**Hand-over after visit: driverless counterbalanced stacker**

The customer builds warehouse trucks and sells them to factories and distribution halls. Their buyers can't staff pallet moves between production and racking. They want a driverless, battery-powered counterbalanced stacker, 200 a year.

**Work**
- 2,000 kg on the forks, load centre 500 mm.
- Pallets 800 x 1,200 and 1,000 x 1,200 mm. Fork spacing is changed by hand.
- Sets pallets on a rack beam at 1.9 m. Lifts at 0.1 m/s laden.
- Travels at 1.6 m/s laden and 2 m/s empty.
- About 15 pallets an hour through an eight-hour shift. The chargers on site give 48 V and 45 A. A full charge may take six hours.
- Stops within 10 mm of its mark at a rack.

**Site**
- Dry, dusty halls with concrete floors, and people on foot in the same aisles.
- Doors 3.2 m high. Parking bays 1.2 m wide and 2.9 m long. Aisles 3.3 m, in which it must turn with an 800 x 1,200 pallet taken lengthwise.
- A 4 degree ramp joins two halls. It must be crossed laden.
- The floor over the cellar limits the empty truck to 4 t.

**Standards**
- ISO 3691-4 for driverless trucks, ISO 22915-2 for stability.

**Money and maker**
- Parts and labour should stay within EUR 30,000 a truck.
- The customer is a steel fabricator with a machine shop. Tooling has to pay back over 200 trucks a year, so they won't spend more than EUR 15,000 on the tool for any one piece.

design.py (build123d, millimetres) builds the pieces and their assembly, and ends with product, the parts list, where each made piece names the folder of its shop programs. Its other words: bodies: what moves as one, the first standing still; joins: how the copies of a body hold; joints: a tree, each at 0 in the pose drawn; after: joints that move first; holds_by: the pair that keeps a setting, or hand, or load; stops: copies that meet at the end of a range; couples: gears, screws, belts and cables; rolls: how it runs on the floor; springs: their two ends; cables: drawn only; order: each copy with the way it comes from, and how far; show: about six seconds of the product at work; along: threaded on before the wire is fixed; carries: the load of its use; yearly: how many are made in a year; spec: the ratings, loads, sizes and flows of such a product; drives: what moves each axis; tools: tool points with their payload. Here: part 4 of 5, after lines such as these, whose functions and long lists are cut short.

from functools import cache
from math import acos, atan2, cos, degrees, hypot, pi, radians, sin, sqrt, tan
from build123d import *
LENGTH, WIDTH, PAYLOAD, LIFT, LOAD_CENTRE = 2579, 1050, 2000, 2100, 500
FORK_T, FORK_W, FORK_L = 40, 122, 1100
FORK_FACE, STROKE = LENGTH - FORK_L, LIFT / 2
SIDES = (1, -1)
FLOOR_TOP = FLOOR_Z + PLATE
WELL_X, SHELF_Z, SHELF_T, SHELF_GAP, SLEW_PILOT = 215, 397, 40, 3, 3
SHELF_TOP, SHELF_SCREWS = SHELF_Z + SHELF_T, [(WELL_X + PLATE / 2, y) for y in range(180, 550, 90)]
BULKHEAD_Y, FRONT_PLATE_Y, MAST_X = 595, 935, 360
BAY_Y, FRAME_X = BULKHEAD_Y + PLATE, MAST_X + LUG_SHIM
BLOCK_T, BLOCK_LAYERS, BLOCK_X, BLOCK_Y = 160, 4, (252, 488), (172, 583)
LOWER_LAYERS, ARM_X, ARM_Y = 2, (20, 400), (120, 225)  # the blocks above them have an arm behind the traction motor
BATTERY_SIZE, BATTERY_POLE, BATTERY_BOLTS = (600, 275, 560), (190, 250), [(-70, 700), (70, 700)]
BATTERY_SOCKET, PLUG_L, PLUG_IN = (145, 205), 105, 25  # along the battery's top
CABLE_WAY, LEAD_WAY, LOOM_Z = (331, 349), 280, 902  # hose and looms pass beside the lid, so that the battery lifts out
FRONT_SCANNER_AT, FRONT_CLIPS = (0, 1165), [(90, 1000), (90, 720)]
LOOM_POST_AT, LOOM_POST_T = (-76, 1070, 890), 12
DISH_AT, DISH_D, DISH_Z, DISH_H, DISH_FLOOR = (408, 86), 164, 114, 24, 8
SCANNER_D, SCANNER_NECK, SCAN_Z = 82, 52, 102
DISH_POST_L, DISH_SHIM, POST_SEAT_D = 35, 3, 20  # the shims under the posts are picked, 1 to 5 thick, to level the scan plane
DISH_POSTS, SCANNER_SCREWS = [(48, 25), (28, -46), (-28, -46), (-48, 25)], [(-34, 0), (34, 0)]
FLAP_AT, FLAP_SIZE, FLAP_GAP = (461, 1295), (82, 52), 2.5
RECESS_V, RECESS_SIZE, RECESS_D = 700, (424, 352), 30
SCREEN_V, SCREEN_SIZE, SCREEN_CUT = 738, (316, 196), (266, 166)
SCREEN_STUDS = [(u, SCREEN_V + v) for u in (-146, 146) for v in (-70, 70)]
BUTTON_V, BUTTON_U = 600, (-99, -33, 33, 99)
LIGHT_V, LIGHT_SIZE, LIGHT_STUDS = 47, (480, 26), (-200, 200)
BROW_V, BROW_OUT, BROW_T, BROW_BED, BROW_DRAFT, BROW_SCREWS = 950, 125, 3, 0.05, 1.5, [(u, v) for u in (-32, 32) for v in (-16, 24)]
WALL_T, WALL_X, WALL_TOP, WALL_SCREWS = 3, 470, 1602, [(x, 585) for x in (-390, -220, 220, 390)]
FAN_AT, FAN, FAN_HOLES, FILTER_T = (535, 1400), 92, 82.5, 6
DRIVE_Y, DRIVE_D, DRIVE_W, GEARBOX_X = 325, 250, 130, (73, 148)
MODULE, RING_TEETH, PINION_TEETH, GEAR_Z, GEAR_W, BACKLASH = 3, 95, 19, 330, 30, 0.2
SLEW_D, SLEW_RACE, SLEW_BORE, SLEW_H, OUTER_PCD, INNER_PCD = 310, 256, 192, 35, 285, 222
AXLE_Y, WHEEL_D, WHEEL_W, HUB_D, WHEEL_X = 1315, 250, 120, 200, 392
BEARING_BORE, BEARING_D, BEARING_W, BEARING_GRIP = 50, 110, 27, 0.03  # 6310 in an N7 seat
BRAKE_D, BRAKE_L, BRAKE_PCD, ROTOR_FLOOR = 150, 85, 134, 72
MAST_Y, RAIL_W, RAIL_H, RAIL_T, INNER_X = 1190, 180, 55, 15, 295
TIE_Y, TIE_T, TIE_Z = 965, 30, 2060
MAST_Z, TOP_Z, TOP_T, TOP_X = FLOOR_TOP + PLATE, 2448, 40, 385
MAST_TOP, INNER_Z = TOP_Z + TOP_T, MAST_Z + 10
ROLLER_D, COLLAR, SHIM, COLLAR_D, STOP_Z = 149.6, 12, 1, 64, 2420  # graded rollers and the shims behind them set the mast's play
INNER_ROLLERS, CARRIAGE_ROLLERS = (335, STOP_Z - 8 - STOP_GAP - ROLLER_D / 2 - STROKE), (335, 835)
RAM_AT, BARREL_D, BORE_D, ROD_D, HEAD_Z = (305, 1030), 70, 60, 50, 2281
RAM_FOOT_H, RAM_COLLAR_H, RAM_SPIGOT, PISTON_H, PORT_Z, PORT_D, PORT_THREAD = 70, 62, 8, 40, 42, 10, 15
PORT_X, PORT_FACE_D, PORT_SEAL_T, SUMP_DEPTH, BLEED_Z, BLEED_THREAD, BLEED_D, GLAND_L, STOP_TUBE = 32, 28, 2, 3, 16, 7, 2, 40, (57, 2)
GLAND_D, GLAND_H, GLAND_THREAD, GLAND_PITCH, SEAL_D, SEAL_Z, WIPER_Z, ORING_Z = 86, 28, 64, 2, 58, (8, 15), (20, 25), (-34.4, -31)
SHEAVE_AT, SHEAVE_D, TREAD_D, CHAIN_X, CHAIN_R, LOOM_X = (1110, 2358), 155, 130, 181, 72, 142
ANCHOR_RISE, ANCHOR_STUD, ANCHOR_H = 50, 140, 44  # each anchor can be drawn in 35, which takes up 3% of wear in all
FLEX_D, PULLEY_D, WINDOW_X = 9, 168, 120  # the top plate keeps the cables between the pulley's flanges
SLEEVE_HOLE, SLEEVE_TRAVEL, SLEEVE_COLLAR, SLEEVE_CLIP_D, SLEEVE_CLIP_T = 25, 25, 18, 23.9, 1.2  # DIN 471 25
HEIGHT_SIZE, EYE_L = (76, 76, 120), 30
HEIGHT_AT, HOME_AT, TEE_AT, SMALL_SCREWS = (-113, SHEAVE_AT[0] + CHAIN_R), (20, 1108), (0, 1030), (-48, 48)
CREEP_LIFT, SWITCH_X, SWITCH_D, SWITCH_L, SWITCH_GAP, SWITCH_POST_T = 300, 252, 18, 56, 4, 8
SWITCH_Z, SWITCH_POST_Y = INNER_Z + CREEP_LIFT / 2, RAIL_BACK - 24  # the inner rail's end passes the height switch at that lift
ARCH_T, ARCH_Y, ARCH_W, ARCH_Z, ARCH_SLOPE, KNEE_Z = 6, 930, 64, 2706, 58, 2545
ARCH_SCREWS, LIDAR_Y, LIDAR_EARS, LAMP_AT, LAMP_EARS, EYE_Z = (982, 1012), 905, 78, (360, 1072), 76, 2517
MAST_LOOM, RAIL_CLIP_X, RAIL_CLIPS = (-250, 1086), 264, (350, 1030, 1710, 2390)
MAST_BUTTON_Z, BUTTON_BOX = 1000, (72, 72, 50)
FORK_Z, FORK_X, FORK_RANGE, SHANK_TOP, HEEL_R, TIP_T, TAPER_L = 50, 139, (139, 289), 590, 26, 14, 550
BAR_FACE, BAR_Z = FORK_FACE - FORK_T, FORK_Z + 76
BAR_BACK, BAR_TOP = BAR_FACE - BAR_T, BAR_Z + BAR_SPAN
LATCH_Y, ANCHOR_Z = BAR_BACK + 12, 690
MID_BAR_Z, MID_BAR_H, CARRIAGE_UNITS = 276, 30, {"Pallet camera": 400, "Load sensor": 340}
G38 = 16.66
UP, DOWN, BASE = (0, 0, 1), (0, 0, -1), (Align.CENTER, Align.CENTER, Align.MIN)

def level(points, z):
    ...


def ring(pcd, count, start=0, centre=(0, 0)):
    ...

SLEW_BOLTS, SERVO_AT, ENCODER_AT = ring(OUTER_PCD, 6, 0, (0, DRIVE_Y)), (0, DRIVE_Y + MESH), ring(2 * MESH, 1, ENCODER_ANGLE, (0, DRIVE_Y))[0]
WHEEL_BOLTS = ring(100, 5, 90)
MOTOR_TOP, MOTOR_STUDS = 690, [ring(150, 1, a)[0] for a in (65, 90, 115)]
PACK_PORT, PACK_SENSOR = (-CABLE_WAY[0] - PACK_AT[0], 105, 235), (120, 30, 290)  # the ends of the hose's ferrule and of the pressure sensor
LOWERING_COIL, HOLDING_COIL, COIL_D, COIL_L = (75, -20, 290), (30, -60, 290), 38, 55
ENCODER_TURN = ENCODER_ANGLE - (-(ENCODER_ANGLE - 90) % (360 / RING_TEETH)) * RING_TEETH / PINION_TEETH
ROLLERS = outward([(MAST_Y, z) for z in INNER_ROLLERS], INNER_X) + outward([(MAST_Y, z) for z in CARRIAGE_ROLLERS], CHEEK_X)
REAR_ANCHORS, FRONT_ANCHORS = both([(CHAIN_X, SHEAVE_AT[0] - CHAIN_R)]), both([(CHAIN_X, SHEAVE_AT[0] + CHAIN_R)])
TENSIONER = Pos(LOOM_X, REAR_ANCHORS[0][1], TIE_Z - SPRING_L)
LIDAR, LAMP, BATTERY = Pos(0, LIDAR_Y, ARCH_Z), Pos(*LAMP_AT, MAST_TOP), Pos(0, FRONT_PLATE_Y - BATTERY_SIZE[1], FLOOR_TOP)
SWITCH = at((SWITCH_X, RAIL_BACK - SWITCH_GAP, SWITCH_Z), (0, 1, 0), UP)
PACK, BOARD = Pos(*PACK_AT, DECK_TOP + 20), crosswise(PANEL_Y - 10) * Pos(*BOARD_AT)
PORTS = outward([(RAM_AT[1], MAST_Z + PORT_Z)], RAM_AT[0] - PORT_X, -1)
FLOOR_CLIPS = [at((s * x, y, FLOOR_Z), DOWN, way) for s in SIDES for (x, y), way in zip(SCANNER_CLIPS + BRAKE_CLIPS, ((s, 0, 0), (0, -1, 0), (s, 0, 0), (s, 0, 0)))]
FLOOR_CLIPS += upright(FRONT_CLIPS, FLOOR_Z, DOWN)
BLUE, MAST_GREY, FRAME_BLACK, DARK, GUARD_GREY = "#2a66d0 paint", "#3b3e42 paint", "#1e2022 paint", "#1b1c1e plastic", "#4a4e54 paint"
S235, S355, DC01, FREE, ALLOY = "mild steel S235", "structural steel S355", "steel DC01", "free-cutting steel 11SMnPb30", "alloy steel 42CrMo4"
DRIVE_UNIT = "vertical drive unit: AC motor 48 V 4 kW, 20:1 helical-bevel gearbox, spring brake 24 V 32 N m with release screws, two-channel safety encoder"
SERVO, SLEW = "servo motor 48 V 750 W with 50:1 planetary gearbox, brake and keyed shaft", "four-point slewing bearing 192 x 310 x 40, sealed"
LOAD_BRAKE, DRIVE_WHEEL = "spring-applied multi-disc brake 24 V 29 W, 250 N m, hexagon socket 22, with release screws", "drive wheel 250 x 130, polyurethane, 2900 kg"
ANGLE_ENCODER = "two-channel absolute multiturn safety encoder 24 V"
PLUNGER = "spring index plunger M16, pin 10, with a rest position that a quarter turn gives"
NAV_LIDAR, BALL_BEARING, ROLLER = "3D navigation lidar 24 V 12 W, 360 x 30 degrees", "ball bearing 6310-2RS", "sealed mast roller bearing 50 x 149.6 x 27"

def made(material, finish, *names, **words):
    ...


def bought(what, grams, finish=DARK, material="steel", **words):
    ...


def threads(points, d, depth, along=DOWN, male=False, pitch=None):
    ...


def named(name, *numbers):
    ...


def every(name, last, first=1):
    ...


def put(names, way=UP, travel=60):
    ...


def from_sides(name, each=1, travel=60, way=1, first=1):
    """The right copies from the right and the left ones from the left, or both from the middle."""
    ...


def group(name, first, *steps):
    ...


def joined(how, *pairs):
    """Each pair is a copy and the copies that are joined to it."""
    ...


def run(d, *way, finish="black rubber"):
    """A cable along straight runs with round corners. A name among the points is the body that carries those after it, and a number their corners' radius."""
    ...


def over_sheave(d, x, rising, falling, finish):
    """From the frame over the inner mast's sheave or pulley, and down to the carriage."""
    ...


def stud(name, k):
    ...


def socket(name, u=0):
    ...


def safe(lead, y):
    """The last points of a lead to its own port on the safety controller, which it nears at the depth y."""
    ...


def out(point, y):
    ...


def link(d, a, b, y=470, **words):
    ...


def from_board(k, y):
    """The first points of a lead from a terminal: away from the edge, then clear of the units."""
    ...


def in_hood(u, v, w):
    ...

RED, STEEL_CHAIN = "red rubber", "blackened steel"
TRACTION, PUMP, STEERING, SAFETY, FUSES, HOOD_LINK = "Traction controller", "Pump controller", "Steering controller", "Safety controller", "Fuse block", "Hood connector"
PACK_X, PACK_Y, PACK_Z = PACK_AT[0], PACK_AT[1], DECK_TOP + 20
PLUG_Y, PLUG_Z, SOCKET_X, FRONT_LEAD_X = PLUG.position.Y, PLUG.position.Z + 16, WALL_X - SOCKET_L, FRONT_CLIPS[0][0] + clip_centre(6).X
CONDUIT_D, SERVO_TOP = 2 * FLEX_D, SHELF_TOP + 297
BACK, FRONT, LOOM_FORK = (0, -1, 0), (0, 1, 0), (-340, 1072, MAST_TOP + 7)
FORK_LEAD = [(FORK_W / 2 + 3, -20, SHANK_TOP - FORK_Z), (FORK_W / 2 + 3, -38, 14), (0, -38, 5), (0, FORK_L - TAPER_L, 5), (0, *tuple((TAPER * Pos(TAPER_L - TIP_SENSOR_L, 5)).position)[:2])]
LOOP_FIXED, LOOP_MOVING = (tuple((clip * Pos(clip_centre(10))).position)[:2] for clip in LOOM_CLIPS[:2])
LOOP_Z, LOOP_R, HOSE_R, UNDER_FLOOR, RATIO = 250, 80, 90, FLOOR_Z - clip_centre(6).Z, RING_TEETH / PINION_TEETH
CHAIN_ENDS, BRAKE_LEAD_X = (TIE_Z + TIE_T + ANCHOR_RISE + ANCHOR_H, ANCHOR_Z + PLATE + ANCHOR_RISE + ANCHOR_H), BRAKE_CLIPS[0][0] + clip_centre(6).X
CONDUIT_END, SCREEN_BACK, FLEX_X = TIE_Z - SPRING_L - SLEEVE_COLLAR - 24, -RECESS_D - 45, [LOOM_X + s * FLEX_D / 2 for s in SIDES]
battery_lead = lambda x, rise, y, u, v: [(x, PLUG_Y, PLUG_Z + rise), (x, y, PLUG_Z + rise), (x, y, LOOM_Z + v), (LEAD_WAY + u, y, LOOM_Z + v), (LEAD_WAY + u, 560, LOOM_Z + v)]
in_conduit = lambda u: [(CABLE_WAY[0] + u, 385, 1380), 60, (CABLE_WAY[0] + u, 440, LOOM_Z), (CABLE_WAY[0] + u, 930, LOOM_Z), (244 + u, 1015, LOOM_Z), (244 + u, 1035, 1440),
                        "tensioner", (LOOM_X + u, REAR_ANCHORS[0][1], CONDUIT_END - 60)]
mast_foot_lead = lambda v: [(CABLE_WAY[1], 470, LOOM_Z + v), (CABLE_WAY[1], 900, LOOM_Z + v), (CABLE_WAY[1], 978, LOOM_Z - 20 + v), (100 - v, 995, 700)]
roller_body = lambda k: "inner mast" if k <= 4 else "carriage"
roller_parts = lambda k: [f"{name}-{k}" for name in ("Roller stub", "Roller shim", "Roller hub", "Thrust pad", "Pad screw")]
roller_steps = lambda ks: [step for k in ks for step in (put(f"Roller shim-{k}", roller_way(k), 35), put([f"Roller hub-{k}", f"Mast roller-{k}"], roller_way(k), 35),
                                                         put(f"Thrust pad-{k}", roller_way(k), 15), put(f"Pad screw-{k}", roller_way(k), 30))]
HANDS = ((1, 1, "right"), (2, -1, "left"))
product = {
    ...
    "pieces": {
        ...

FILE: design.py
        **made(S355, FRAME_BLACK, "Cylinder collar", threads=threads([(0, 0, RAM_COLLAR_H)], GLAND_THREAD, 16, pitch=GLAND_PITCH)),
        **made("ductile iron", MAST_GREY, "Gland", threads=threads([(0, 0, -5)], GLAND_THREAD, 14, male=True, pitch=GLAND_PITCH)),
        **made("cast iron", "cast iron", "Guide piston"),
        **made(S355, "steel", "Stop tube"),
        **made("hardened shaft steel", "blackened steel", "Cylinder rod"),  # sold ground and nitrided black
        **made(ALLOY, "blackened steel", "Stub axle", "Ring gear", "Steering pinion"),
        **made(ALLOY, "#b4b7bb paint", "Fork"),
        **made("steel C45", GUARD_GREY, "Sheave"),
        **made("steel C45", "blackened steel", "Brake shaft"),
        **made(S355, GUARD_GREY, "Hub cap"),
        **made("spring steel", "blackened steel", "Loom spring"),
        **made(FREE, "blackened steel", "Bearing spacer", "End cap", "Pulley pin", "Encoder pinion", "Small cover washer", "Large cover washer"),
        **made("phosphor bronze", "bronze", "Thrust pad"),
        **made("acetal (POM)", DARK, "Loom pulley", "Loom sleeve"),
        **made("cast iron", BLUE, "Right skirt corner", "Left skirt corner"),
        **made(S235, BLUE, "Skirt panel"),
        **made(DC01, BLUE, "Right lower cover", "Left lower cover", "Upper cover", "Cover edge"),
        **made(S235, GUARD_GREY, "Right wheel guard", "Left wheel guard", "Wheel hub"),
        **made("aluminium 6061-T6", FRAME_BLACK, "Scanner dish"),
        **made("aluminium 5052-H32", "aluminium", "Cooling plate"),
        **made("ABS", DARK, "Hood", "Brow"),
        **made("FR4", "green plastic", "Distribution board"),
        **{name: {"bought": size} for size, names in {
            "ISO4762 M3x6": ["Board screw"], "ISO4762 M4x12": ["Socket screw"], "ISO4762 M4x40": ["Fan screw"], "ISO4762 M5x8": ["Clip screw"], "ISO4762 M5x12": ["Encoder screw", "Foot plate screw", "Lamp screw", "Unit screw", "Button screw"],
            "ISO4762 M5x25": ["Sensor screw"], "ISO4762 M6x16": ["Plate screw"], "ISO4762 M6x30": ["Lidar screw"], "ISO10642 M6x40": ["Dish screw"], "ISO4762 M8x12": ["Wall screw"],
            "ISO4762 M8x14": ["Pack screw"], "ISO4762 M8x30": ["Servo screw"], "ISO4762 M8x100": ["Brake screw"], "ISO4762 M10x16": ["Fork stop"], "ISO4762 M10x20": ["Pinion screw"], "ISO4762 M12x30": ["Wheel bolt"],
            "ISO4762 M12x40": ["Axle screw", "Battery bolt"], "ISO4762 M12x60": ["Slew screw", "Shelf screw"], "ISO4762 M12x70": ["Ring screw"],
            "ISO4762 M16x45": ["Corner bolt"], "ISO4762 M16x50": ["Lug bolt"], "ISO4762 M16x60": ["Rod screw"], "ISO4762 M16x100": ["Foot screw"], "ISO4762 M20x50": ["Mast bolt"],
            "ISO10642 M5x16": ["Scanner screw"], "ISO10642 M10x25": ["Pad screw"], "ISO10642 M12x40": ["Cylinder screw"], "ISO10642 M12x60": ["Piston screw"], "ISO10642 M12x140": ["Tail bolt"],
            "ISO7380 M4x16": ["Brow screw"], "ISO7380 M6x12": ["Lid screw", "Hood screw", "Shoulder screw"], "ISO7380 M8x20": ["Skirt screw", "Sill screw"],
            "ISO4026 M5x10": ["Set screw"], "DIN6799 8": ["Pinion clip"], "ROD M20x700": ["Tie rod"], "ISO7089 M16": ["Lug washer"], "ISO7089 M20": ["Rod washer", "Mast washer"],
            "ISO4032 M20": ["Rod nut"], "ISO4032 M16": ["Anchor nut"], "ISO4032 M4": ["Stud nut", "Fan nut", "Socket nut"],
            "STANDOFF M6x25": ["Cover standoff"], "STANDOFF M6x18": ["Plate standoff"], "ORING 56x2.5": ["O-ring"]}.items() for name in names},
        **{name: {"bought": size, "finish": "blackened steel"} for name, size in {
            "Cap screw": "ISO10642 M10x25", "Pulley screw": "ISO10642 M10x65", "Cover screw": "ISO10642 M6x20", "Mast stop": "ISO4762 M16x45",
            "Backrest screw": "ISO7380 M10x25", "Arch screw": "ISO7380 M8x20", "Mast camera screw": "ISO7380 M6x16"}.items()},
        "Guard screw": {"bought": "ISO10642 M10x45", "finish": GUARD_GREY}, "Hub screw": {"bought": "ISO10642 M8x25", "finish": GUARD_GREY},
        "Hood washer": bought("washer DIN 9021 M6", 3, "zinc steel"),
        "Pinion washer": bought("washer DIN 9021 M10", 12, "zinc steel"),
        "Roller shim": bought("shim rings DIN 988 50 x 62, 1 thick in all", 8, "steel"), "Deck shim": bought("shim washers 21 x 60, 5 thick in all", 95, "zinc steel"),
        "Foot shim": bought("shim washers 17 x 60, 10 thick in all", 200, "zinc steel"), "Post shim": bought("shim rings DIN 988 8 x 14, 3 thick in all", 2, "steel"),
        "Axle circlip": bought("circlip DIN 471 50 x 2", 10, "blackened steel", "spring steel", flexible=True),
        "Sleeve circlip": bought("circlip DIN 471 25 x 1.2", 2, "blackened steel", "spring steel", flexible=True),
        "Snap ring": bought("snap ring SB 110 for bores", 22, "blackened steel", "spring steel", flexible=True),
        "Inner ring": bought(BALL_BEARING, 450, "steel"), "Outer ring": bought(BALL_BEARING, 630, "steel"),
        "Roller hub": bought(ROLLER, 450, "steel"), "Mast roller": bought(ROLLER, 2600, "steel"),
        "Load tyre": bought("polyurethane tread 250 x 120 x 200, 95 Shore A, 3000 kg", 2600, "#8a6a45 plastic", "polyurethane"),
        "Load brake": bought(LOAD_BRAKE, 6500, "blackened steel"), "Brake rotor": bought(LOAD_BRAKE, 1400, "steel"),
        "Shaft pad": bought("cellular polyurethane pad 22 x 7", 1, "black rubber", "foam"),
        "Drive gearbox": bought(DRIVE_UNIT, 34000, MAST_GREY, "cast iron", threads=threads(level(ring(INNER_PCD, 8, 22.5), GEAR_Z), 12, 23)),
        "Drive hub": bought(DRIVE_UNIT, 5000, "steel", threads=threads(level(WHEEL_BOLTS, 5), 12, 20, UP)),
        "Traction motor": bought(DRIVE_UNIT, 32000, "aluminium"), "Traction brake": bought(DRIVE_UNIT, 4000, "blackened steel"), "Traction encoder": bought(DRIVE_UNIT, 200),
        "Drive rim": bought(DRIVE_WHEEL, 8400, MAST_GREY, "cast iron"), "Drive tyre": bought(DRIVE_WHEEL, 3200, DARK, "polyurethane"),
        "Slew inner ring": bought(SLEW, 5800, "steel"), "Slew outer ring": bought(SLEW, 5800, "steel", threads=threads(level(ring(OUTER_PCD, 6), SLEW_H), 12, SLEW_H)),
        "Steering servo": bought(SERVO, 10500, FRAME_BLACK), "Steering shaft": bought(SERVO, 900, "steel", threads=threads([(0, 0, 0.5)], 10, 23.5, UP)),
        "Steering encoder": bought(ANGLE_ENCODER, 350, "aluminium"), "Encoder shaft": bought(ANGLE_ENCODER, 80, "steel"),
        "Levelling post": bought("hexagon spacer 13 x 35, M8 stud and M6 hole", 35, "zinc steel", threads=threads([(0, 0, 0)], 8, 16, male=True) + threads([(0, 0, DISH_POST_L)], 6, 24)),
        "Board standoff": bought("hexagon spacer 5.5 x 10, M3 stud and hole", 2, "brass", "brass", threads=threads([(0, 0, 0)], 3, 6, male=True) + threads([(0, 0, 10)], 3, 7)),
        "Pack mount": bought("anti-vibration mount 30 x 20, M8 stud and hole", 40, "black rubber", threads=threads([(0, 0, 0)], 8, 9, male=True) + threads([(0, 0, 20)], 8, 9)),
        "Safety scanner": bought("safety laser scanner 24 V 4 W", 450, DARK, "aluminium", threads=threads(level(SCANNER_SCREWS, 0), 5, 12, UP)),
        "Rod seal": bought("U-cup rod seal 50 x 58 x 6.4", 5, "#2f7f74 plastic", "TPU"), "Wiper": bought("rod wiper ISO 6195 A, 50 x 58 x 5", 4, "black rubber", "rubber NBR"),
        "Burst valve": bought("hose-burst valve G3/8, 25 L/min, with a union for a pipe of 12", 110, "zinc steel", threads=threads([(0, 0, 0)], G38, 12, male=True)),
        "Hose tee": bought("hydraulic tee block with a hose end and two unions for pipes of 12", 650, "zinc steel"),
        "Port seal": bought("bonded seal G3/8", 3, "zinc steel"),
        "Bleed screw": bought("bleed screw M6 with a cone seat", 4, "blackened steel", threads=threads([(0, 0, 2)], 6, BLEED_THREAD + 1, male=True)),
        "Power pack": bought("hydraulic power pack 48 V 4 kW, 14 L/min, 7 L tank, with check, 14 MPa relief, holding, proportional and hand lowering valves, coils 24 V 19 W, and a pressure sensor", 42500, MAST_GREY),
        "Chain anchor": bought("anchor bolt M16 for leaf chain LH1234", 380, "blackened steel", threads=threads([(0, 0, 0)], 16, ANCHOR_STUD, male=True)),
        "Height encoder": bought("two-channel absolute draw-wire safety encoder 24 V, 3000 mm", 1100, "aluminium", "aluminium"), "Home switch": bought("inductive proximity switch 24 V, range 10", 120),
        "Height switch": bought("two-channel inductive safety switch M18 x 1, 24 V, range 8", 90, "stainless steel", threads=threads([(0, 0, -1)], SWITCH_D, SWITCH_L - 2, male=True)),
        "Switch nut": bought("sensor nut M18 x 1", 7, "stainless steel", threads=threads([(0, 0, 4)], SWITCH_D, 4)),
        "Wire eye": bought("eye bolt M6", 14, "zinc steel", threads=threads([(0, 0, 0)], 6, 12, male=True)),
        "Latch body": bought(PLUNGER, 50, "blackened steel", threads=threads([(0, 0, 0)], 16, 24, male=True)),
        "Latch pin": bought(PLUNGER, 60, "blackened steel"),
        "Tip sensor": bought("optical proximity switch 8 x 8 x 40, 24 V, range 400, with a test input", 12),
        "Pallet camera": bought("3D pallet camera 24 V 6 W", 250, DARK, "aluminium", threads=threads([(u, 0, 0) for u in (-32, 32)], 5, 14, UP)),
        "Load sensor": bought("ultrasonic load sensor 24 V 1 W", 150, DARK, "aluminium", threads=threads([(u, 0, 0) for u in (-32, 32)], 5, 14, UP)),
        "Lidar body": bought(NAV_LIDAR, 1500, "#2b2d30 paint", "aluminium"), "Lidar window": bought(NAV_LIDAR, 80, "#b3141c plastic", "PC"), "Lidar cap": bought(NAV_LIDAR, 300, "#2b2d30 paint", "aluminium"),
        "Lamp base": bought("LED warning lamp 24 V 6 W", 200, MAST_GREY, "aluminium"), "Lamp lens": bought("LED warning lamp 24 V 6 W", 90, "#d3222a plastic", "PC"),
        "Mast camera": bought("overhead camera 24 V 4 W", 350, DARK, "aluminium", threads=threads([(u, -6, 0) for u in (-16, 16)], 6, 14, UP)),
        "Obstacle camera": bought("3D obstacle camera 24 V 6 W", 400, "#0d0d0e plastic", "aluminium", threads=threads(level(BROW_SCREWS, 0), 4, 12, UP)),
        "Battery": bought("LiFePO4 battery 48 V 205 Ah, 205 A and 410 A for a minute, with thermistors, CAN and a protection board that a charger wakes, steel case", 130000, MAST_GREY,
                          threads=threads([(x, BATTERY_SIZE[1], z - FLOOR_TOP) for x, z in BATTERY_BOLTS], 12, 26, BACK)),
        "Battery plug": bought("keyed battery plug 48 V 320 A with pilot contacts and a handle", 600, "#2c5aa8 plastic", "PC"),
        "Traction controller": bought("AC motor controller 48 V 350 A with precharge and three coil drivers", 3000, DARK, "aluminium"), "Pump controller": bought("AC motor controller 48 V 250 A with precharge and two valve drivers", 3000, DARK, "aluminium"),
        "Steering controller": bought("servo drive 48 V 20 A, 60 A peak, with precharge", 900, DARK, "aluminium"), "Contactor": bought("contactor 48 V 250 A, coil 24 V", 600),
        "Main fuse": bought("slow fuse 48 V 200 A in its holder", 180), "Fuse block": bought("holder with four fuses 48 V: 40 A by itself, and 50 A, 15 A and 5 A on a common bar", 260),
        "Charge relay": bought("contactor 48 V 80 A, coil 24 V, with an auxiliary contact", 250), "Hood connector": bought("keyed 32-pole socket 48 V 10 A with its latching plug", 350),
        "Converter": bought("DC converter 48 V to 24 V 360 W with remote switch input", 1000, "aluminium", "aluminium"),
        "Buffer": bought("capacitor buffer module 24 V, 15 A for 3 s, with a supply-lost contact", 700, "aluminium", "aluminium"),
        "Computer": bought("fanless navigation computer 24 V 45 W with Ethernet switch and CAN", 2200, "aluminium", "aluminium"),
        "Safety controller": bought("two-channel safety controller 24 V 8 W with speed and position monitoring and delayed outputs", 700, "#e3b512 plastic", "PC"),
        "Router": bought("wireless and mobile router 24 V 6 W with aerials", 350, DARK, "aluminium"), "Sounder": bought("voice sounder 24 V 5 W", 200),
        "Fan": bought("fan 92 x 25, 24 V 3 W", 100, DARK, "PBT-GF30"), "Grommet": bought("cable grommet 36 in a hole of 44", 8, "black rubber", "rubber EPDM"),
        "Fan filter": bought("fan filter 92 x 6 with a clip-on frame and a mat", 15, DARK, "PA6"),
        "Fan guard": bought("wire finger guard 92", 20, "zinc steel"), "Cable bush": bought("split cable bush 19 in a hole of 25", 5, "black rubber", "rubber EPDM"),
        "Loom gland": bought("cable gland M25 x 1.5 for two cables of 9", 20, DARK, "PA6", threads=threads([(0, 0, 0)], 25, 10, male=True)),
        "Loom clip": bought("rubber-lined clip DIN 3016, 10 x 12", 8, "zinc steel"), "Cable clip": bought("rubber-lined clip DIN 3016, 6 x 12", 6, "zinc steel"),
        "Screen frame": bought("touch screen 12 inch, 24 V 15 W", 1800, DARK, "aluminium", threads=threads([(u, v - SCREEN_V, 0) for u, v in SCREEN_STUDS], 4, 12, male=True)),
        "Screen glass": bought("touch screen 12 inch, 24 V 15 W", 240, "#121a33 plastic", "glass"),
        "Light strip": bought("LED light strip 24 V 5 W", 150, "#e4e4e6 plastic", "PC", threads=threads([(u, 0, 0) for u in LIGHT_STUDS], 4, 12, male=True)),
        **{name: bought(what, 60, finish, "PA6", threads=threads([(0, 0, 0)], 22, 16, male=True, pitch=1)) for name, what, finish in (
            ("Stop button", "emergency stop button 22 mm, two contacts, 24 V", "#e0332f plastic"), ("Key switch", "key switch 22 mm, 48 V 6 A", DARK),
            ("Start button", "start and reset button 22 mm, 24 V", "stainless steel"), ("Mode switch", "selector switch 22 mm, 24 V", DARK))},
        "Button box": bought("emergency stop button in a box, two contacts, 24 V", 180, "#e3b512 plastic", "PC"),
        "Button head": bought("emergency stop button in a box, two contacts, 24 V", 30, "#e0332f plastic", "PA6"),
        "Panel nut": bought("panel nut M22 x 1", 4, DARK, "PA6", threads=threads([(0, 0, 5)], 22, 5, pitch=1)),
        "Flap socket": bought("flanged panel socket with a flap, 48 V 50 A, with auxiliary and signal contacts", 160, "#2a66d0 plastic", "PA6"),
    },
    "bodies": {
        "frame": [],
        "steering": ["Drive gearbox-1", "Traction motor-1", "Traction brake-1", "Traction encoder-1", "Ring gear-1", "Slew inner ring-1", *every("Ring screw", 8)],
        "drive wheel": ["Drive hub-1", "Drive rim-1", "Drive tyre-1", *every("Wheel bolt", 5)],
        "steering pinion": ["Steering shaft-1", "Steering pinion-1", "Pinion washer-1", "Pinion screw-1"],
        "encoder pinion": ["Encoder shaft-1", "Encoder pinion-1", "Set screw-1", "Pinion clip-1"],
        **{f"{hand} wheel": [*[f"{name}-{k}" for name in ("Wheel hub", "Load tyre", "Hub cap", "Brake shaft", "Shaft pad", "Brake rotor")], *named("Outer ring", 2 * k - 1, 2 * k), *every("Hub screw", 6 * k, 6 * k - 5)]
           for k, _, hand in HANDS},
        "inner mast": [*every("Inner rail", 2), *every("Inner tie", 2), "Top plate-1", "Corner pad-1", *every("Sheave bracket", 2), *[name for k in range(1, 5) for name in roller_parts(k)],
                       *named("Roller stub", 9, 10), *named("Roller shim", 9, 10), *named("Inner ring", 5, 6), *every("End cap", 2), "Cap screw-1", "Pulley pin-1", "Pulley screw-1",
                       *every("Loom clip", 5, 2), *every("Clip screw", 5, 2), "Cable bush-3",
                       *every("Cylinder rod", 2), *every("Guide piston", 2), *every("Stop tube", 2), *every("Piston screw", 2), *every("Rod screw", 2), "Arch-1", *every("Arch screw", 4),
                       "Lidar body-1", "Lidar window-1", "Lidar cap-1", *every("Lidar screw", 2), "Mast camera-1", *every("Mast camera screw", 2), "Lamp base-1", "Lamp lens-1", *every("Lamp screw", 2)],
        "carriage": [*every("Cheek", 2), "Upper bar-1", "Middle bar-1", "Lower bar-1", *every("Anchor block", 2), "Sensor plate-1", "Pallet camera-1", "Load sensor-1", *every("Sensor screw", 4),
                     *[name for k in range(5, 9) for name in roller_parts(k)], *named("Chain anchor", 3, 4), *named("Anchor nut", 3, 4, 7, 8, 11, 12), "Wire eye-1", *every("Fork stop", 4),
                     "Backrest hoop-1", "Backrest rail-1", *every("Backrest upright", 7), *every("Backrest screw", 6), "Loom gland-2", *named("Cable bush", 4, 5)],
        **{f"{hand} fork": [f"{name}-{k}" for name in ("Fork", "Upper hook", "Lower hook", "Latch body", "Tip sensor")] for k, _, hand in HANDS},
        **{f"{hand} latch": [f"Latch pin-{k}"] for k, _, hand in HANDS},
        **{f"{hand} sheave": [f"Sheave-{k}", f"Snap ring-{k}", f"Outer ring-{k + 4}"] for k, _, hand in HANDS},
        "loom pulley": ["Loom pulley-1"],
        "tensioner": ["Loom sleeve-1", "Sleeve circlip-1", "Loom gland-1"],
        **{f"roller {k}": [f"Mast roller-{k}"] for k in range(1, 9)},
    },
    # Screws and nuts in steel and iron, and the glands' threads, are set with medium threadlocker; the chain anchors have lock nuts.
    # The fork bars are greased, so that 150 N slides a fork.
    "joins": [
        *joined("weld",  # MAG fillet welds; TIG on the sheet metal
                ("Floor plate-1", ["Rear plate-1", "Bulkhead-1", "Front plate-1", *every("Well wall", 2), *every("Side plate", 2), *every("Sill post", 2)]),
                ("Bulkhead-1", [*every("Well wall", 2), *every("Side plate", 2)]), ("Rear plate-1", every("Well wall", 2)),
                ("Front plate-1", "Loom post-1"),
                *[(f"Side plate-{k}", ["Front plate-1", f"Cover post-{k}", *named("Guard post", 2 * k - 1, 2 * k)]) for k in (1, 2)],
                *[(f"Well wall-{k}", f"Steering stop-{k}") for k in (1, 2)], ("Deck-1", every("Lower hood bracket", 2)), ("Front wall-1", every("Upper hood bracket", 2)), *[(f"Upper cover-{k}", f"Cover edge-{k}") for k in (1, 2)],
                *[(f"Outer rail-{k}", ["Mast foot-1", "Upper tie-1", f"Mast lug-{k}", f"Cylinder band-{k}", f"Tie gusset-{k}"]) for k in (1, 2)],
                ("Upper tie-1", every("Tie gusset", 2)), ("Top plate-1", "Corner pad-1"), ("Mast foot-1", "Switch post-1"),
                *[(f"Cylinder barrel-{k}", [f"Cylinder foot-{k}", f"Cylinder collar-{k}"]) for k in (1, 2)],
                *[(f"Inner rail-{k}", ["Top plate-1", *every("Inner tie", 2), *named("Roller stub", 2 * k - 1, 2 * k)]) for k in (1, 2)],
                *[(f"Sheave bracket-{k}", ["Top plate-1", f"Roller stub-{k + 8}"]) for k in (1, 2)],
                *[(f"Cheek-{k}", ["Upper bar-1", "Middle bar-1", "Lower bar-1", f"Anchor block-{k}", *named("Roller stub", 2 * k + 3, 2 * k + 4)]) for k in (1, 2)],
                ("Sensor plate-1", ["Upper bar-1", "Middle bar-1"]), *[(f"Fork-{k}", [f"Upper hook-{k}", f"Lower hook-{k}"]) for k in (1, 2)],
                ("Backrest hoop-1", ["Backrest rail-1", *every("Backrest upright", 7)]), ("Backrest rail-1", every("Backrest upright", 7))),
        *joined("press", *[(f"Wheel hub-{k}", named("Outer ring", 2 * k - 1, 2 * k)) for k in (1, 2)], *[(f"Sheave-{k}", f"Outer ring-{k + 4}") for k in (1, 2)],
                ("Drive shelf-1", named("Cable bush", 1, 2)), ("Top plate-1", "Cable bush-3"), ("Sensor plate-1", named("Cable bush", 4, 5)),
                ("Front wall-1", [*every("Cover standoff", 4), *every("Plate standoff", 4)]),  # they clinch into the sheet
                ("Battery-1", "Battery plug-1")),  # its contact springs hold it, and it pulls off by hand
        *joined("rests", *[(f"Stop tube-{k}", f"Guide piston-{k}") for k in (1, 2)]),
        *joined("glue", *[(f"Fork-{k}", f"Tip sensor-{k}") for k in (1, 2)],  # potted with its cable
                *[(f"Wheel hub-{k}", f"Load tyre-{k}") for k in (1, 2)]),  # its maker casts the tread onto the primed hub
    ],

    "joints": [
        {"name": "steer", "type": "hinge", "on": "frame", "moves": "steering", "at": [0, DRIVE_Y, SHELF_Z - SLEW_H / 2], "axis": UP, "range": [-90, 90]},
        {"name": "drive", "type": "hinge", "on": "steering", "moves": "drive wheel", "at": [0, DRIVE_Y, DRIVE_D / 2], "axis": [1, 0, 0]},
        {"name": "steering pinion", "type": "hinge", "on": "frame", "moves": "steering pinion", "at": [*SERVO_AT, SHELF_TOP], "axis": UP},
        {"name": "encoder pinion", "type": "hinge", "on": "frame", "moves": "encoder pinion", "at": [*ENCODER_AT, SHELF_TOP], "axis": UP},
        *[{"name": f"{hand} wheel", "type": "hinge", "on": "frame", "moves": f"{hand} wheel", "at": [s * (WHEEL_X + WHEEL_W / 2), AXLE_Y, WHEEL_D / 2], "axis": [1, 0, 0]} for _, s, hand in HANDS],
        {"name": "mast", "type": "slide", "on": "frame", "moves": "inner mast", "at": [0, MAST_Y, INNER_ROLLERS[1]], "axis": UP, "range": [0, STROKE]},
        {"name": "carriage", "type": "slide", "on": "inner mast", "moves": "carriage", "at": [0, MAST_Y, ANCHOR_Z], "axis": UP, "range": [0, LIFT - STROKE]},
        *[{"name": f"{hand} fork", "type": "slide", "on": "carriage", "moves": f"{hand} fork", "at": [s * FORK_X, BAR_FACE, BAR_TOP], "axis": [s, 0, 0],
           "range": [x - FORK_X for x in FORK_RANGE], "after": {f"{hand} latch": 12}, "holds_by": [f"Latch pin-{k}", "Upper bar-1"]} for k, s, hand in HANDS],
        *[{"name": f"{hand} latch", "type": "slide", "on": f"{hand} fork", "moves": f"{hand} latch", "at": [s * FORK_X, LATCH_Y, BAR_TOP + 30], "axis": UP, "range": [0, 12]} for _, s, hand in HANDS],
        *[{"name": f"{hand} sheave", "type": "hinge", "on": "inner mast", "moves": f"{hand} sheave", "at": [s * CHAIN_X, *SHEAVE_AT], "axis": [1, 0, 0]} for _, s, hand in HANDS],
        {"name": "loom pulley", "type": "hinge", "on": "inner mast", "moves": "loom pulley", "at": [LOOM_X, *SHEAVE_AT], "axis": [1, 0, 0]},
        {"name": "tensioner", "type": "slide", "on": "frame", "moves": "tensioner", "at": [LOOM_X, REAR_ANCHORS[0][1], TIE_Z], "axis": UP, "range": [-SLEEVE_TRAVEL, SLEEVE_TRAVEL],
         "holds_by": "load"},  # the cables' pull stands against its spring
        *[{"name": f"roller {k}", "type": "hinge", "on": roller_body(k), "moves": f"roller {k}", "at": tuple((place * Pos(0, 0, COLLAR + BEARING_W / 2)).position), "axis": [1, 0, 0]} for k, place in enumerate(ROLLERS, 1)],
    ],
    "stops": [
        {"joint": "mast", "at": 0, "between": ["Guide piston-1", "Cylinder foot-1"]},
        {"joint": "mast", "at": STROKE, "between": ["Stop tube-1", "Gland-1"]},
        *[{"joint": f"{hand} fork", "at": x - FORK_X, "between": [f"Upper hook-{k}", f"Fork stop-{2 * k - 1 + n}"]} for k, _, hand in HANDS for n, x in enumerate(FORK_RANGE)],
        {"joint": "tensioner", "at": -SLEEVE_TRAVEL, "between": ["Sleeve circlip-1", "Upper tie-1"]},
        {"joint": "tensioner", "at": SLEEVE_TRAVEL, "between": ["Loom sleeve-1", "Upper tie-1"]},
    ],
    "springs": [{"copy": "Loom spring-1", "from": ["frame", [LOOM_X, REAR_ANCHORS[0][1], TIE_Z]], "to": ["tensioner", tuple(TENSIONER.position)]}],
    "couples": [
        {"follows": "steering pinion", "drive": "steer", "ratio": -RATIO, "between": ["Steering pinion-1", "Ring gear-1"]},
        {"follows": "encoder pinion", "drive": "steer", "ratio": -RATIO, "between": ["Encoder pinion-1", "Ring gear-1"]},
        {"follows": "carriage", "drive": "mast", "ratio": 1, "cable": True},  # the leaf chains
    ],
    "rolls": {"along": [0, 1, 0], "wheels": [["drive", "Drive tyre-1"], ["right wheel", "Load tyre-1"], ["left wheel", "Load tyre-2"]]},
    # Traction: 4 kW at 3400 rpm is 11.2 N m, 45 at most, by 20 at 92%. Steering: 2.4 N m, 7.2 at most, by 50 and 5 at 85%.
    # All three wheels have spring brakes, 5.1 kN at the drive wheel's tread and 2 kN at each load wheel's, which hold it laden on 5 degrees either way.
    # It runs 2.2 m/s only empty, and over 1 m/s only where the computer's map shows level floor. Hood first with the forks low, all three brakes drop at once, and it slows laden by 1.7 m/s2 (0.95 m from its laden 1.8 m/s, 0.3 m from 1 m/s).
    # Forks first, or with over 300 of lift, the safety controller allows 0.3 m/s and stages the stop: the load brakes wait for standstill, or 1.5 s at most.
    # The drive wheel then brakes alone, and its grip fades as the tail unloads, so it cannot lift itself. With 2000 kg at full lift it slows by 0.44 m/s2, half of what tips the truck,
    # stops in 0.1 m and keeps 400 kg; with the load's centre at 680 it stops in 0.2 m and 1.3 s, and keeps 215 kg.
    # The mast has no brake: the check valve, and the shut holding and lowering valves in series, hold it
    "drives": [
        {"joint": "drive", "by": ["Drive gearbox-1", "Drive hub-1"], "rated": 205, "peak": 820, "speed": 1010, "brake": True},
        {"joint": "steer", "by": ["Steering servo-1", "Steering shaft-1"], "rated": 500, "peak": 1500, "speed": 60, "brake": True},
        {"joint": "mast", "by": ["Cylinder barrel-1", "Cylinder rod-1"], "rated": 53000, "peak": 55000, "speed": 60, "brake": True},
    ],
    "tools": [{"on": "Upper bar-1", "at": [0, FORK_FACE + LOAD_CENTRE, FORK_Z + FORK_T], "payload_kg": PAYLOAD}],
    "carries": [{"on": every("Fork", 2), "newtons": 9.81 * PAYLOAD}],
    # Supply: the battery gives 48 V, 205 A for good and 410 A for a minute, through its 320 A plug, the 200 A main fuse and the contactor to the traction (100 A) and pump (105 A) controllers.
    # It reports charge and temperature to the computer by CAN; the controllers together draw no more than 200 A from it, and 350 A for ten seconds. Pulling its plug makes the truck dead.
    # The fuse block guards the thin leads: 40 A from behind the contactor to the steering controller (20 A), and from before it 50 A to the charge relay, 15 A to the converter and 5 A to the key switch.
    # The key switch starts the converter, and feeds the logic of the three controllers, which precharge their capacitors from it and keep their encoders alive while the contactor is open.
    # The converter gives 24 V, 15 A through the buffer to the distribution board, whose fused outlets take 12.7 A at most: 2 the computer, and through it router, screen, cameras and the mast loom;
    # 3 the safety controller and its sensors; 4 fan, sounder and light strip, the last two worked by the computer.
    # Stop circuit: behind the force-guided relays K1 and K2 in series lie 5 the contactor's coil, 6 the traction brake, 8 the holding valve and 9 the proportional lowering valve.
    # Each channel of the safety controller holds one relay through terminal 10, and it reads both back. Either relay alone opens the contactor, sets the traction brake and shuts both valves.
    # Each of these four outlets has a blocking diode, so that no coil feeds another or discharges through the lowering valve's freewheel diode.
    # 5 and 6 return through terminal 12 to the traction controller's drivers: it shuts the contactor once precharged, lifts the brake once it gives torque, and sets it at every standstill.
    # 8 and 9 return through terminal 13 to the pump controller's drivers. The valves lie in series, each shut without current, and are tried in turn against the height encoder at every start.
    # Outlet 7, the load brakes, lies behind a second pair, K3 and K4, on the safety controller's delayed outputs (terminal 11), and passes no driver. They are the emergency and parking brakes.
    # If the key, the plug or the battery cuts the supply, the buffer reports it and keeps the 24 V up for 3 s, so that this stop is staged too.
    # The safety controller has its own leads to the stop buttons, the three scanners, the tip and load sensors, the pressure sensor, and the two-channel traction, steering and height encoders.
    # From these it takes speed, direction, steering angle and lift, holds the speed limits and switches the scanners' fields. It checks them against the drives' CAN words, and the draw wire against
    # the height switch, which sees the inner rail below 300 of lift; if they differ, it stops the truck.
    # Forks first, the front scanner looks out under the forks, which travel at 200 of lift. Only on the last stretch into a pallet is its field drawn in, and the tip sensors guard the way.
    # The pressure shows an overload, which starts at 1740 kg unless the order says that the pallet lies crosswise, and slack chains when the forks hang up. The pump controller also reads the height encoder, and the home switch under the inner mast.
    # Each motor has three leads from its controller, which also reads its encoders and feeds the servo's brake. CAN, the enable and the key's feed run from controller to controller.
    # The mast loom feeds lidar, mast camera and lamp; the computer adds the mast's travel to what the lidar sees.
    # The left socket charges the battery. It is dead until 24 V on its auxiliary contacts, from the charger or from the supply that comes with the truck, shuts the charge relay, so it charges with the key off or the battery cut off;
    # the relay's auxiliary contact bars travel. The right socket takes the hand control. For towing without power, each brake has release screws.
    # All that the hood carries goes through the hood connector, and the side covers carry nothing. Plugs, lugs and cable ties are not drawn
    "cables": [
        # Leaf chains LH1234, 27.4 wide, which break at 75 kN and carry 11 kN; each is drawn as two strands
        *[over_sheave(14, s * CHAIN_X + u, [(s * CHAIN_X + u, REAR_ANCHORS[0][1], CHAIN_ENDS[0] + h) for h in (0, 45)],
                      [(s * CHAIN_X + u, FRONT_ANCHORS[0][1], CHAIN_ENDS[1] + h) for h in (45, 0)], STEEL_CHAIN) for s in SIDES for u in (-6, 6)],
        # The height encoder's wire is 310 out with the forks down, and 2410 at full lift
        run(1.5, (*HEIGHT_AT, MAST_Z + HEIGHT_SIZE[2]), "carriage", (*HEIGHT_AT, ANCHOR_Z - EYE_L), finish="stainless steel"),
        # A compact hose DN8 to EN 857, which may bend to a radius of 85, to the tee, and a steel pipe 12 x 1.5 to each ram
        run(16, HOSE_R, (PACK * Pos(PACK_PORT)).position, (-CABLE_WAY[0], PACK_Y + PACK_PORT[1], LOOM_Z), (-CABLE_WAY[0], 980, LOOM_Z),
            (0, 980, LOOM_Z), (0, 980, 480), (*TEE_AT, 400), (*TEE_AT, MAST_Z + PORT_Z + 45)),
        *[run(12, (s * 48, RAM_AT[1], MAST_Z + PORT_Z), (port * Pos(0, 0, PORT_SEAL_T + 48)).position, finish="zinc steel") for s, port in zip(SIDES, PORTS)],
        # 48 V
        *[run(12, *[(BATTERY * Pos(s * x, y, BATTERY_SIZE[2] + 16)).position for x, y in ((BATTERY_POLE[0] - 11, BATTERY_POLE[1]), (14, BATTERY_POLE[1]), (14, BATTERY_SOCKET[1]))], finish=colour)
          for s, colour in zip(SIDES, (RED, "black rubber"))],
        # The plug's leads lie free for 400 or more above the lid: pulled, it is laid on the right cover's shoulder, clear of the battery's way up
        run(12, *battery_lead(14, 0, PLUG_Y - 42, 7, -6), (LEAD_WAY + 7, 505, LOOM_Z - 6), (405, 490, 990), (405, 470, stud("Main fuse", 0).Z), out(stud("Main fuse", 0), 470), stud("Main fuse", 0), finish=RED),
        run(12, *battery_lead(-14, 0, PLUG_Y - 42, 7, 7), (LEAD_WAY + 7, 520, LOOM_Z + 7), (100, 455, LOOM_Z + 7), out(stud(TRACTION, 1), 455), stud(TRACTION, 1)),
        link(12, stud("Main fuse", 1), stud("Contactor", 0), 480, finish=RED), link(12, stud("Contactor", 1), stud(TRACTION, 0), 470, finish=RED),
        link(12, stud(TRACTION, 0), stud(PUMP, 0), 430, finish=RED), link(12, stud(TRACTION, 1), stud(PUMP, 1), 468),
        link(10, stud(TRACTION, 0), stud(FUSES, 0), 450, finish=RED), link(6, stud(FUSES, 1), stud(STEERING, 0), 500, finish=RED), link(6, stud(TRACTION, 1), stud(STEERING, 1), 460),
        link(12, stud("Main fuse", 1), stud(FUSES, 2), 495, finish=RED), link(4, stud(FUSES, 4), socket(HOOD_LINK, 24), 505, finish=RED),
        link(5, stud(FUSES, 5), socket("Converter", 30), 495, finish=RED), link(5, stud(TRACTION, 1), socket("Converter", 10), 485),
        link(4, socket(HOOD_LINK, 18), socket(TRACTION, 15), 462, finish=RED), link(4, socket(HOOD_LINK, 12), socket("Converter", -8), 515),
        link(8, stud(FUSES, 3), stud("Charge relay", 1), 500, finish=RED),
        *[run(8, (-SOCKET_X, FLAP_AT[0] + u, FLAP_AT[1]), (-400, FLAP_AT[0] + u, FLAP_AT[1]), *way, finish=colour) for u, way, colour in (
            (8, (out(stud("Charge relay", 0), 475), stud("Charge relay", 0)), RED), (-8, ((-330, 465, 1250), (-100, 434, 1150), out(stud(TRACTION, 1), 434), stud(TRACTION, 1)), "black rubber"))],
        # Motors
        *[run(10, stud(TRACTION, 4 - k), out(stud(TRACTION, 4 - k), 410 - 14 * k), (u + 40, 300 - 14 * k, 1090), (u, 290 - 14 * k, 930), "steering", (u, DRIVE_Y + v, 800), (u, DRIVE_Y + v, MOTOR_TOP + 14), finish="orange rubber")
          for k, (u, v) in enumerate(MOTOR_STUDS)],
        run(7, socket(TRACTION), out(socket(TRACTION), DRIVE_Y), (0, DRIVE_Y, 1000), (0, DRIVE_Y, 900), "steering", (0, DRIVE_Y, 775)),
        run(6, "steering", (12, DRIVE_Y - 10, 775), (12, DRIVE_Y - 10, 810), "frame", (12, DRIVE_Y - 10, 900), (12, DRIVE_Y - 10, 1100), (10, 440, 1230), *safe("traction encoder", 440)),
        run(5, *from_board(6, 440), (-60, 300, 1100), (-40, 300, 900), "steering", (-40, DRIVE_Y - 15, 800), (-40, DRIVE_Y - 15, 745)),
        *[run(6, (s * (FRAME_X - BRAKE_L), AXLE_Y - 40, 150), (s * BRAKE_LEAD_X, AXLE_Y - 40, 150), (s * BRAKE_LEAD_X, 1200, UNDER_FLOOR), (s * BRAKE_LEAD_X, 690, UNDER_FLOOR), (s * 150, 610, UNDER_FLOOR),
              (s * 150, 551, UNDER_FLOOR), (s * 150, 551, 800), (s * 140, 480, 900), (s * 40 - 20, 425, 1100), (-120, 490 + 4 * s, 1300), *from_board(7, 490 + 4 * s)[::-1]) for s in SIDES],
        *[run(10, stud(PUMP, 2 + k), out(stud(PUMP, 2 + k), 470), (-150 + 14 * k, PACK_Y + v, 1100), (-150 + 14 * k, PACK_Y + v, PACK_Z + 520), (PACK_X + 86, PACK_Y + v, PACK_Z + 520), finish="orange rubber")
          for k, v in enumerate((24, 0, -24))],
        *[run(5, *from_board(k, 430), (PACK * Pos(coil) * Pos(u + 80, v)).position, (PACK * Pos(coil) * Pos(u, v)).position)
          for k, coil, u, v in ((8, HOLDING_COIL, COIL_D / 2, -COIL_L / 2), (9, LOWERING_COIL, COIL_L, 0))],
        *[run(5, stud(STEERING, 2 + k), out(stud(STEERING, 2 + k), 415), (250 + u, 415, 960), (70 + u, SERVO_AT[1] - 50, 880), (u, SERVO_AT[1] - 5, SERVO_TOP + 36), (u, SERVO_AT[1] - 5, SERVO_TOP), finish="orange rubber")
          for k, u in enumerate((-8, 0, 8))],
        run(6, socket(STEERING, 20), out(socket(STEERING, 20), 427), (250, 427, 960), (70, SERVO_AT[1] - 38, 880), (0, SERVO_AT[1] + 6, SERVO_TOP + 36), (0, SERVO_AT[1] + 6, SERVO_TOP)),
        run(6, socket(STEERING), out(socket(STEERING), 400), (-110, 380, 930), (*ENCODER_AT, 800), (*ENCODER_AT, SHELF_TOP + 60)),
        run(6, *[(ENCODER_AT[0] + 12, ENCODER_AT[1], z) for z in (SHELF_TOP + 60, 800)], (-95, 385, 930), (-10, 445, 1230), *safe("steering encoder", 445)),
        # 24 V and signals
        link(7, socket("Converter", -25), socket("Buffer", 20), 495), run(7, *from_board(1, 500), out(socket("Buffer", -20), 500), socket("Buffer", -20)),
        run(4, socket("Buffer"), out(socket("Buffer"), 500), *safe("buffer", 500)),
        run(7, *from_board(10, 492), *safe("stop relays", 492)), run(7, *from_board(11, 482), *safe("load brake relays", 482)),
        run(6, *from_board(12, 478), out(socket(TRACTION, -50), 478), socket(TRACTION, -50)), run(6, *from_board(13, 480), out(socket(PUMP, 40), 480), socket(PUMP, 40)),
        run(5, (PACK * Pos(PACK_SENSOR)).position, (-168, PACK_Y + PACK_SENSOR[1], PACK_Z + PACK_SENSOR[2]), (-168, 455, 1230), *safe("pressure sensor", 455)),
        run(5, *battery_lead(0, 14, PLUG_Y - 28, -8, 0), (LEAD_WAY - 8, 535, LOOM_Z), (-30, 500, 930), (-30, 500, 1380), out(socket("Computer", 33), 500), socket("Computer", 33)),
        # The charger's auxiliary supply goes to the charge relay's coil, and the relay's auxiliary contact to the safety controller
        run(5, (-SOCKET_X, FLAP_AT[0], FLAP_AT[1] + 12), (-410, FLAP_AT[0], FLAP_AT[1] + 12), (-400, 565, 1260), (-400, 565, 1200), (-360, 565, 1200)),
        run(4, (-310, 565, 1200), (-290, 565, 1200), (-290, 510, 1200), (-290, 510, 1350), *safe("charge relay", 510)),
        link(4, socket("Computer", 17), socket("Sounder", -10), 505),
        run(5, *from_board(2, 490), out(socket("Computer", -40), 490), socket("Computer", -40)),
        run(5, *from_board(3, 500), *safe("supply", 500)),
        run(5, *from_board(4, 480), out(socket("Sounder"), 480), socket("Sounder")),
        run(5, *from_board(5, 470), (260, 470, 1180), (260, 545, 1010), (290, 545, 1010)),
        run(4, socket("Sounder", 10), out(socket("Sounder", 10), 520), (400, FAN_AT[0], 1470), (WALL_X - 15, FAN_AT[0], 1470), (WALL_X - 15, FAN_AT[0], FAN_AT[1] + FAN / 2)),
        link(6, socket("Computer", 40), socket("Router"), 490), link(6, socket("Computer", 25), safe("computer", 475)[1], 475), link(6, safe("traction controller", 440)[1], socket(TRACTION, 45), 440),
        link(6, socket("Computer", 10), socket(PUMP, -20), 480), link(6, socket(PUMP, 10), socket(TRACTION, -30), 485), link(6, socket(TRACTION, 30), socket(STEERING, -20), 485),
        run(6, (SOCKET_X, *FLAP_AT), (380, *FLAP_AT), *safe("hand control", FLAP_AT[0])),
        *[run(6, (s * DISH_AT[0], DISH_AT[1] + SCANNER_D / 2, 152), (s * DISH_AT[0], 170, 152), (s * DISH_AT[0], 230, UNDER_FLOOR), (s * DISH_AT[0], 545, UNDER_FLOOR), (s * 150, 545, UNDER_FLOOR), (s * 150, 545, 800), (s * 150, 490, 900), (s * 30, 450, 1180),
              *safe(f"{hand} scanner", 450)) for _, s, hand in HANDS],
        run(6, *[(0, FRONT_SCANNER_AT[1] - v, 156) for v in (SCANNER_D / 2, 90)], (FRONT_LEAD_X, 1040, UNDER_FLOOR), (FRONT_LEAD_X, 690, UNDER_FLOOR), (144.5, 610, UNDER_FLOOR), (144.5, 542, UNDER_FLOOR),
            (144.5, 542, 800), (140, 490, 900), (45, 460, 1180), *safe("front scanner", 460)),
        # The hood's harness hangs in a loop, so that the hood can be drawn back and unplugged; it branches at the back of the screen
        link(8, socket("Computer", 55), socket(HOOD_LINK, -22), 460), link(7, safe("hood", 490)[1], socket(HOOD_LINK, -12), 490),
        run(5, *from_board(4, 512), out(socket(HOOD_LINK, -5), 512), socket(HOOD_LINK, -5)),
        run(12, socket(HOOD_LINK, 4), out(socket(HOOD_LINK, 4), 415), (64, 415, 1170), (64, 310, 1170), in_hood(64, SCREEN_V, -170), in_hood(64, SCREEN_V, SCREEN_BACK)),
        run(6, in_hood(0, SCREEN_V + 60, SCREEN_BACK), in_hood(0, SCREEN_V + 60, -105), in_hood(0, BROW_V, -105), in_hood(0, BROW_V, BROW_T)),
        *[run(5, in_hood(u, SCREEN_V - 60, SCREEN_BACK), in_hood(u, SCREEN_V - 60, -100), in_hood(u, BUTTON_V, -100), in_hood(u, BUTTON_V, -RECESS_D - 44)) for u in BUTTON_U],
        run(5, in_hood(0, SCREEN_V - 60, SCREEN_BACK), in_hood(0, SCREEN_V - 60, -100), in_hood(0, 480, -100), in_hood(0, 380, -35), in_hood(0, LIGHT_V, -35), in_hood(0, LIGHT_V, 0)),
        # Carriage loom: two continuous-flex cables, in a conduit as far as the tensioner under the upper tie, and from there over the pulley, at a radius of 8 diameters.
        # One runs from the computer to the pallet camera, the other from the safety controller to the load and tip sensors
        run(CONDUIT_D, *in_conduit(0), (LOOM_X, REAR_ANCHORS[0][1], CONDUIT_END)),
        *[over_sheave(FLEX_D, x, [*start, *in_conduit(s * (FLEX_D / 2 - 1)), (x, REAR_ANCHORS[0][1], CONDUIT_END), (x, REAR_ANCHORS[0][1], TIE_Z + TIE_T + 40)],
                      [(x, FRONT_ANCHORS[0][1], 800), (x, FRONT_ANCHORS[0][1], 560), (0, 1280, z), (0, BAR_BACK, z)], "black rubber")
          for s, x, z, start in zip(SIDES, FLEX_X, CARRIAGE_UNITS.values(), (
              (socket("Computer", -15), out(socket("Computer", -15), 455), (CABLE_WAY[0] + 4, 375, 1475)), (*safe("carriage loom", 425)[::-1], (CABLE_WAY[0] - 4, 378, 1450))))],
        # Each tip sensor's lead swings from the middle of its fork's range
        *[run(4, "carriage", (FLEX_X[1], FRONT_ANCHORS[0][1] + FLEX_D / 2, 640 + 10 * s), (FLEX_X[1], FRONT_ANCHORS[0][1] + 30, 640 + 10 * s), (s * 150, 1260, 650), f"{hand} fork", (s * (FORK_X - FORK_W / 2 - 3), 1440, 650),
              *[(s * (FORK_X - u), FORK_FACE + x, FORK_Z + y) for u, x, y in FORK_LEAD])
          for _, s, hand in HANDS],
        # Mast loom, a continuous-flex cable: it hangs in a loop of 8 diameters' radius between the clip on the post, at half the stroke's height, and the lowest clip on the inner rail
        run(10, socket("Computer", -55), out(socket("Computer", -55), 480), (-360, 470, 1330), (-420, 470, 1100), (-CABLE_WAY[1], 470, LOOM_Z), (-CABLE_WAY[1], 850, LOOM_Z), (-CABLE_WAY[1], 925, LOOM_Z + 35),
            (*LOOP_FIXED, LOOM_Z + 35), (*LOOP_FIXED, LOOM_POST_AT[2] - 10), "inner mast", LOOP_R, (*LOOP_FIXED, LOOP_Z), (*LOOP_MOVING, LOOP_Z), 33, (*LOOP_MOVING, RAIL_CLIPS[-1] + 15),
            (MAST_LOOM[0] + 3, MAST_LOOM[1], TOP_Z - 5), (MAST_LOOM[0] + 3, MAST_LOOM[1], MAST_TOP + 30), LOOM_FORK),
        run(5, "inner mast", LOOM_FORK, (-375, 1020, EYE_Z - 12), (-450, 1010, EYE_Z), (-450, ARCH_Y + 40, EYE_Z)),
        run(6, "inner mast", LOOM_FORK, (-378, 968, MAST_TOP + 7), (-378, ARCH_Y + 25, KNEE_Z - 4), (-284, ARCH_Y + 25, ARCH_Z - ARCH_T - 4), (-100, ARCH_Y + 25, ARCH_Z - ARCH_T - 4), (-43, LIDAR_Y + 13, ARCH_Z - 11)),
        run(5, "inner mast", (MAST_LOOM[0], MAST_LOOM[1] - 10, MAST_TOP + 12), (-220, 1000, MAST_TOP + 4), (240, 1000, MAST_TOP + 4), (290, LAMP_AT[1], MAST_TOP + 12), (LAMP_AT[0] - 22, LAMP_AT[1], MAST_TOP + 12)),
        # The height encoder has a lead to the pump controller and one to the safety controller; the height switch goes to the safety controller only
        *[run(6, *start, *mast_foot_lead(v), (100 - v, 1065, 330), (100 - v, 1075, 245 - v), (100 - v, HEIGHT_AT[1] + 20, 245 - v), (HEIGHT_AT[0] + HEIGHT_SIZE[0] / 2, HEIGHT_AT[1] + 20, 245 - v))
          for v, start in ((0, (socket(PUMP, 25), out(socket(PUMP, 25), 445), (200, 445, 945))), (-7, (*safe("height encoder", 435)[::-1], (CABLE_WAY[1] + 6, 425, 1300))))],
        run(5, *safe("height switch", 428)[::-1], (CABLE_WAY[1] + 13, 425, 1300), *mast_foot_lead(7), (200, 995, 480), (SWITCH_X, 1000, SWITCH_Z), (SWITCH * Pos(0, 0, -SWITCH_L)).position),
        # The mast's two stop buttons lie in series in each channel. Their lead branches from the height switch's, and goes on from the right one to the left, tied to conduit and hose
        run(5, (CABLE_WAY[1], 830, LOOM_Z + 9.5), (CABLE_WAY[1], 880, LOOM_Z + 18), (MAST_X + 25, 1090, MAST_BUTTON_Z), (MAST_X + 25, MAST_Y - BUTTON_BOX[0] / 2, MAST_BUTTON_Z)),
        run(5, (MAST_X + 25, MAST_Y - BUTTON_BOX[0] / 2, MAST_BUTTON_Z - 15), (MAST_X + 25, 1095, MAST_BUTTON_Z - 15), (335, 975, LOOM_Z + 16), (-335, 975, LOOM_Z + 16),
            (-MAST_X - 25, 1095, MAST_BUTTON_Z), (-MAST_X - 25, MAST_Y - BUTTON_BOX[0] / 2, MAST_BUTTON_Z)),
        run(4, (HEIGHT_AT[0] + HEIGHT_SIZE[0] / 2, HEIGHT_AT[1] - 20, 248), (HOME_AT[0], HEIGHT_AT[1] - 20, 248), (HOME_AT[0], HOME_AT[1] + 15, 248)),
    ],
    "order": [
        {"put": ["Floor plate-1"]}, put("Rear plate-1", BACK, 30), put("Bulkhead-1"), put(every("Well wall", 2), UP, 260), *from_sides("Steering stop", 1, 20, -1), *from_sides("Side plate", travel=30),
        put("Front plate-1", UP, 700), *from_sides("Guard post", 2, 20), *from_sides("Cover post", 1, 20), put(every("Sill post", 2), DOWN, 20),
        put("Loom post-1", FRONT, 20), put("Drive shelf-1", UP, 460), put(every("Shelf screw", 2 * len(SHELF_SCREWS)), UP, 65),
        put(named("Cable bush", 1, 2), UP, 20), put(every("Cable clip", len(FLOOR_CLIPS)), DOWN, 10), put(every("Clip screw", 5 + len(FLOOR_CLIPS), 6), DOWN, 15),
        put("Loom clip-1", FRONT, 10), put("Clip screw-1", FRONT, 15),
        put("Tail weight-1", BACK, 30), put(every("Tail bolt", 4), BACK, 145),
        *from_sides("Stub axle", 1, 150, -1), *from_sides("Axle screw", 6, 45, -1),
        *[step for k, s, hand in HANDS for step in (
            group(f"{hand} wheel", f"Wheel hub-{k}", put(f"Load tyre-{k}", (s, 0, 0), 110), put(named("Inner ring", 2 * k - 1) + named("Outer ring", 2 * k - 1), (-s, 0, 0), 35),
                  put(f"Bearing spacer-{k}", (s, 0, 0), 80), put(named("Inner ring", 2 * k) + named("Outer ring", 2 * k), (s, 0, 0), 40)),
            put(f"@{hand} wheel", (s, 0, 0), 115), put(f"Axle circlip-{k}", (s, 0, 0), 30), put([f"Load brake-{k}", f"Brake rotor-{k}"], (-s, 0, 0), 40),
            put(f"Brake shaft-{k}", (s, 0, 0), 230), group(f"{hand} hub cap", f"Hub cap-{k}", put(f"Shaft pad-{k}", (-s, 0, 0), 30)), put(f"@{hand} hub cap", (s, 0, 0), 30))],
        *from_sides("Brake screw", 3, 105, -1), *from_sides("Hub screw", 6, 30),
        group("drive wheel", ["Drive rim-1", "Drive tyre-1"]),
        group("drive", ["Drive gearbox-1", "Drive hub-1", "Traction motor-1", "Traction brake-1", "Traction encoder-1"], put("@drive wheel", (-1, 0, 0), 200), put(every("Wheel bolt", 5), (-1, 0, 0), 35),
              put("Ring gear-1", UP, 450), put(["Slew inner ring-1", "Slew outer ring-1"], UP, 420), put(every("Ring screw", 8), UP, 75)),
        put("@drive", DOWN, 750), put(every("Slew screw", 6), UP, 65),
        put(["Steering servo-1", "Steering shaft-1"], UP, 120), put(every("Servo screw", 4), UP, 35), put("Steering pinion-1", DOWN, 350), put("Pinion washer-1", DOWN, 350), put("Pinion screw-1", DOWN, 350),
        put(["Steering encoder-1", "Encoder shaft-1"], UP, 110), put(every("Encoder screw", 2), UP, 15),
        group("encoder pinion", "Encoder pinion-1", put("Set screw-1", (cos(radians(ENCODER_TURN)), sin(radians(ENCODER_TURN)), 0), 10)), put("@encoder pinion", DOWN, 350),
        put("Pinion clip-1", (-cos(radians(ENCODER_TURN)), -sin(radians(ENCODER_TURN)), 0), 15),
        put(["Right skirt corner-1", "Left skirt corner-1"], BACK, 30), put(every("Corner bolt", 8), FRONT, 50), put(every("Post shim", 12), DOWN, 20), put(every("Levelling post", 12), DOWN, 20),
        *[step for k in (1, 2, 3) for step in (group(f"scanner {k}", f"Scanner dish-{k}", put(f"Safety scanner-{k}", UP, 60), put(named("Scanner screw", 2 * k - 1, 2 * k), DOWN, 20)), put(f"@scanner {k}", DOWN, 30))],
        put(every("Dish screw", 12), DOWN, 50), put(every("Foot shim", 2), DOWN, 20), put(every("Anti-tip foot", 2), DOWN, 20), put(every("Foot screw", 2), DOWN, 195),
        put("Skirt panel-1", BACK, 160), put(every("Skirt screw", 3), UP, 25),
        *[put(named(name, 2 * k + 1, 2 * k + 2), UP, 700) for name, layers in (("Ballast block", LOWER_LAYERS), ("Upper block", BLOCK_LAYERS - LOWER_LAYERS)) for k in range(layers)],
        put(every("Tie rod", 4), UP, 700), put(every("Deck shim", 4), UP, 50),
        group("deck", "Deck-1", put(every("Lower hood bracket", 2), UP, 10)), put("@deck", UP, 120), put(every("Rod washer", 4), UP, 30), put(every("Rod nut", 4), UP, 30),
        *[group(f"anchor {k}", f"Chain anchor-{k}", put(f"Anchor nut-{k + 8}", DOWN, 110)) for k in range(1, 5)],
        group("carriage", "Upper bar-1", put(every("Cheek", 2), BACK, 20), put(["Middle bar-1", "Lower bar-1"], FRONT, 20), put("Sensor plate-1", BACK, 20), *from_sides("Anchor block", 1, 20, -1),
              *from_sides("Roller stub", 2, 15, first=5), *roller_steps(range(5, 9)), put(["Pallet camera-1", "Load sensor-1"], FRONT, 45), put(every("Sensor screw", 4), BACK, 30),
              put("@anchor 3", UP, 95), put("@anchor 4", UP, 95), put(named("Anchor nut", 3, 4), DOWN, 70), put(named("Anchor nut", 7, 8), DOWN, 55),
              put("Wire eye-1", DOWN, 15), put("Loom gland-2", UP, 15), put(named("Cable bush", 4, 5), BACK, 20)),
        *[group(f"{hand} sheave", f"Sheave-{k}", put([f"Inner ring-{k + 4}", f"Outer ring-{k + 4}"], (s, 0, 0), 40), put(f"Snap ring-{k}", (s, 0, 0), 12)) for k, s, hand in HANDS],
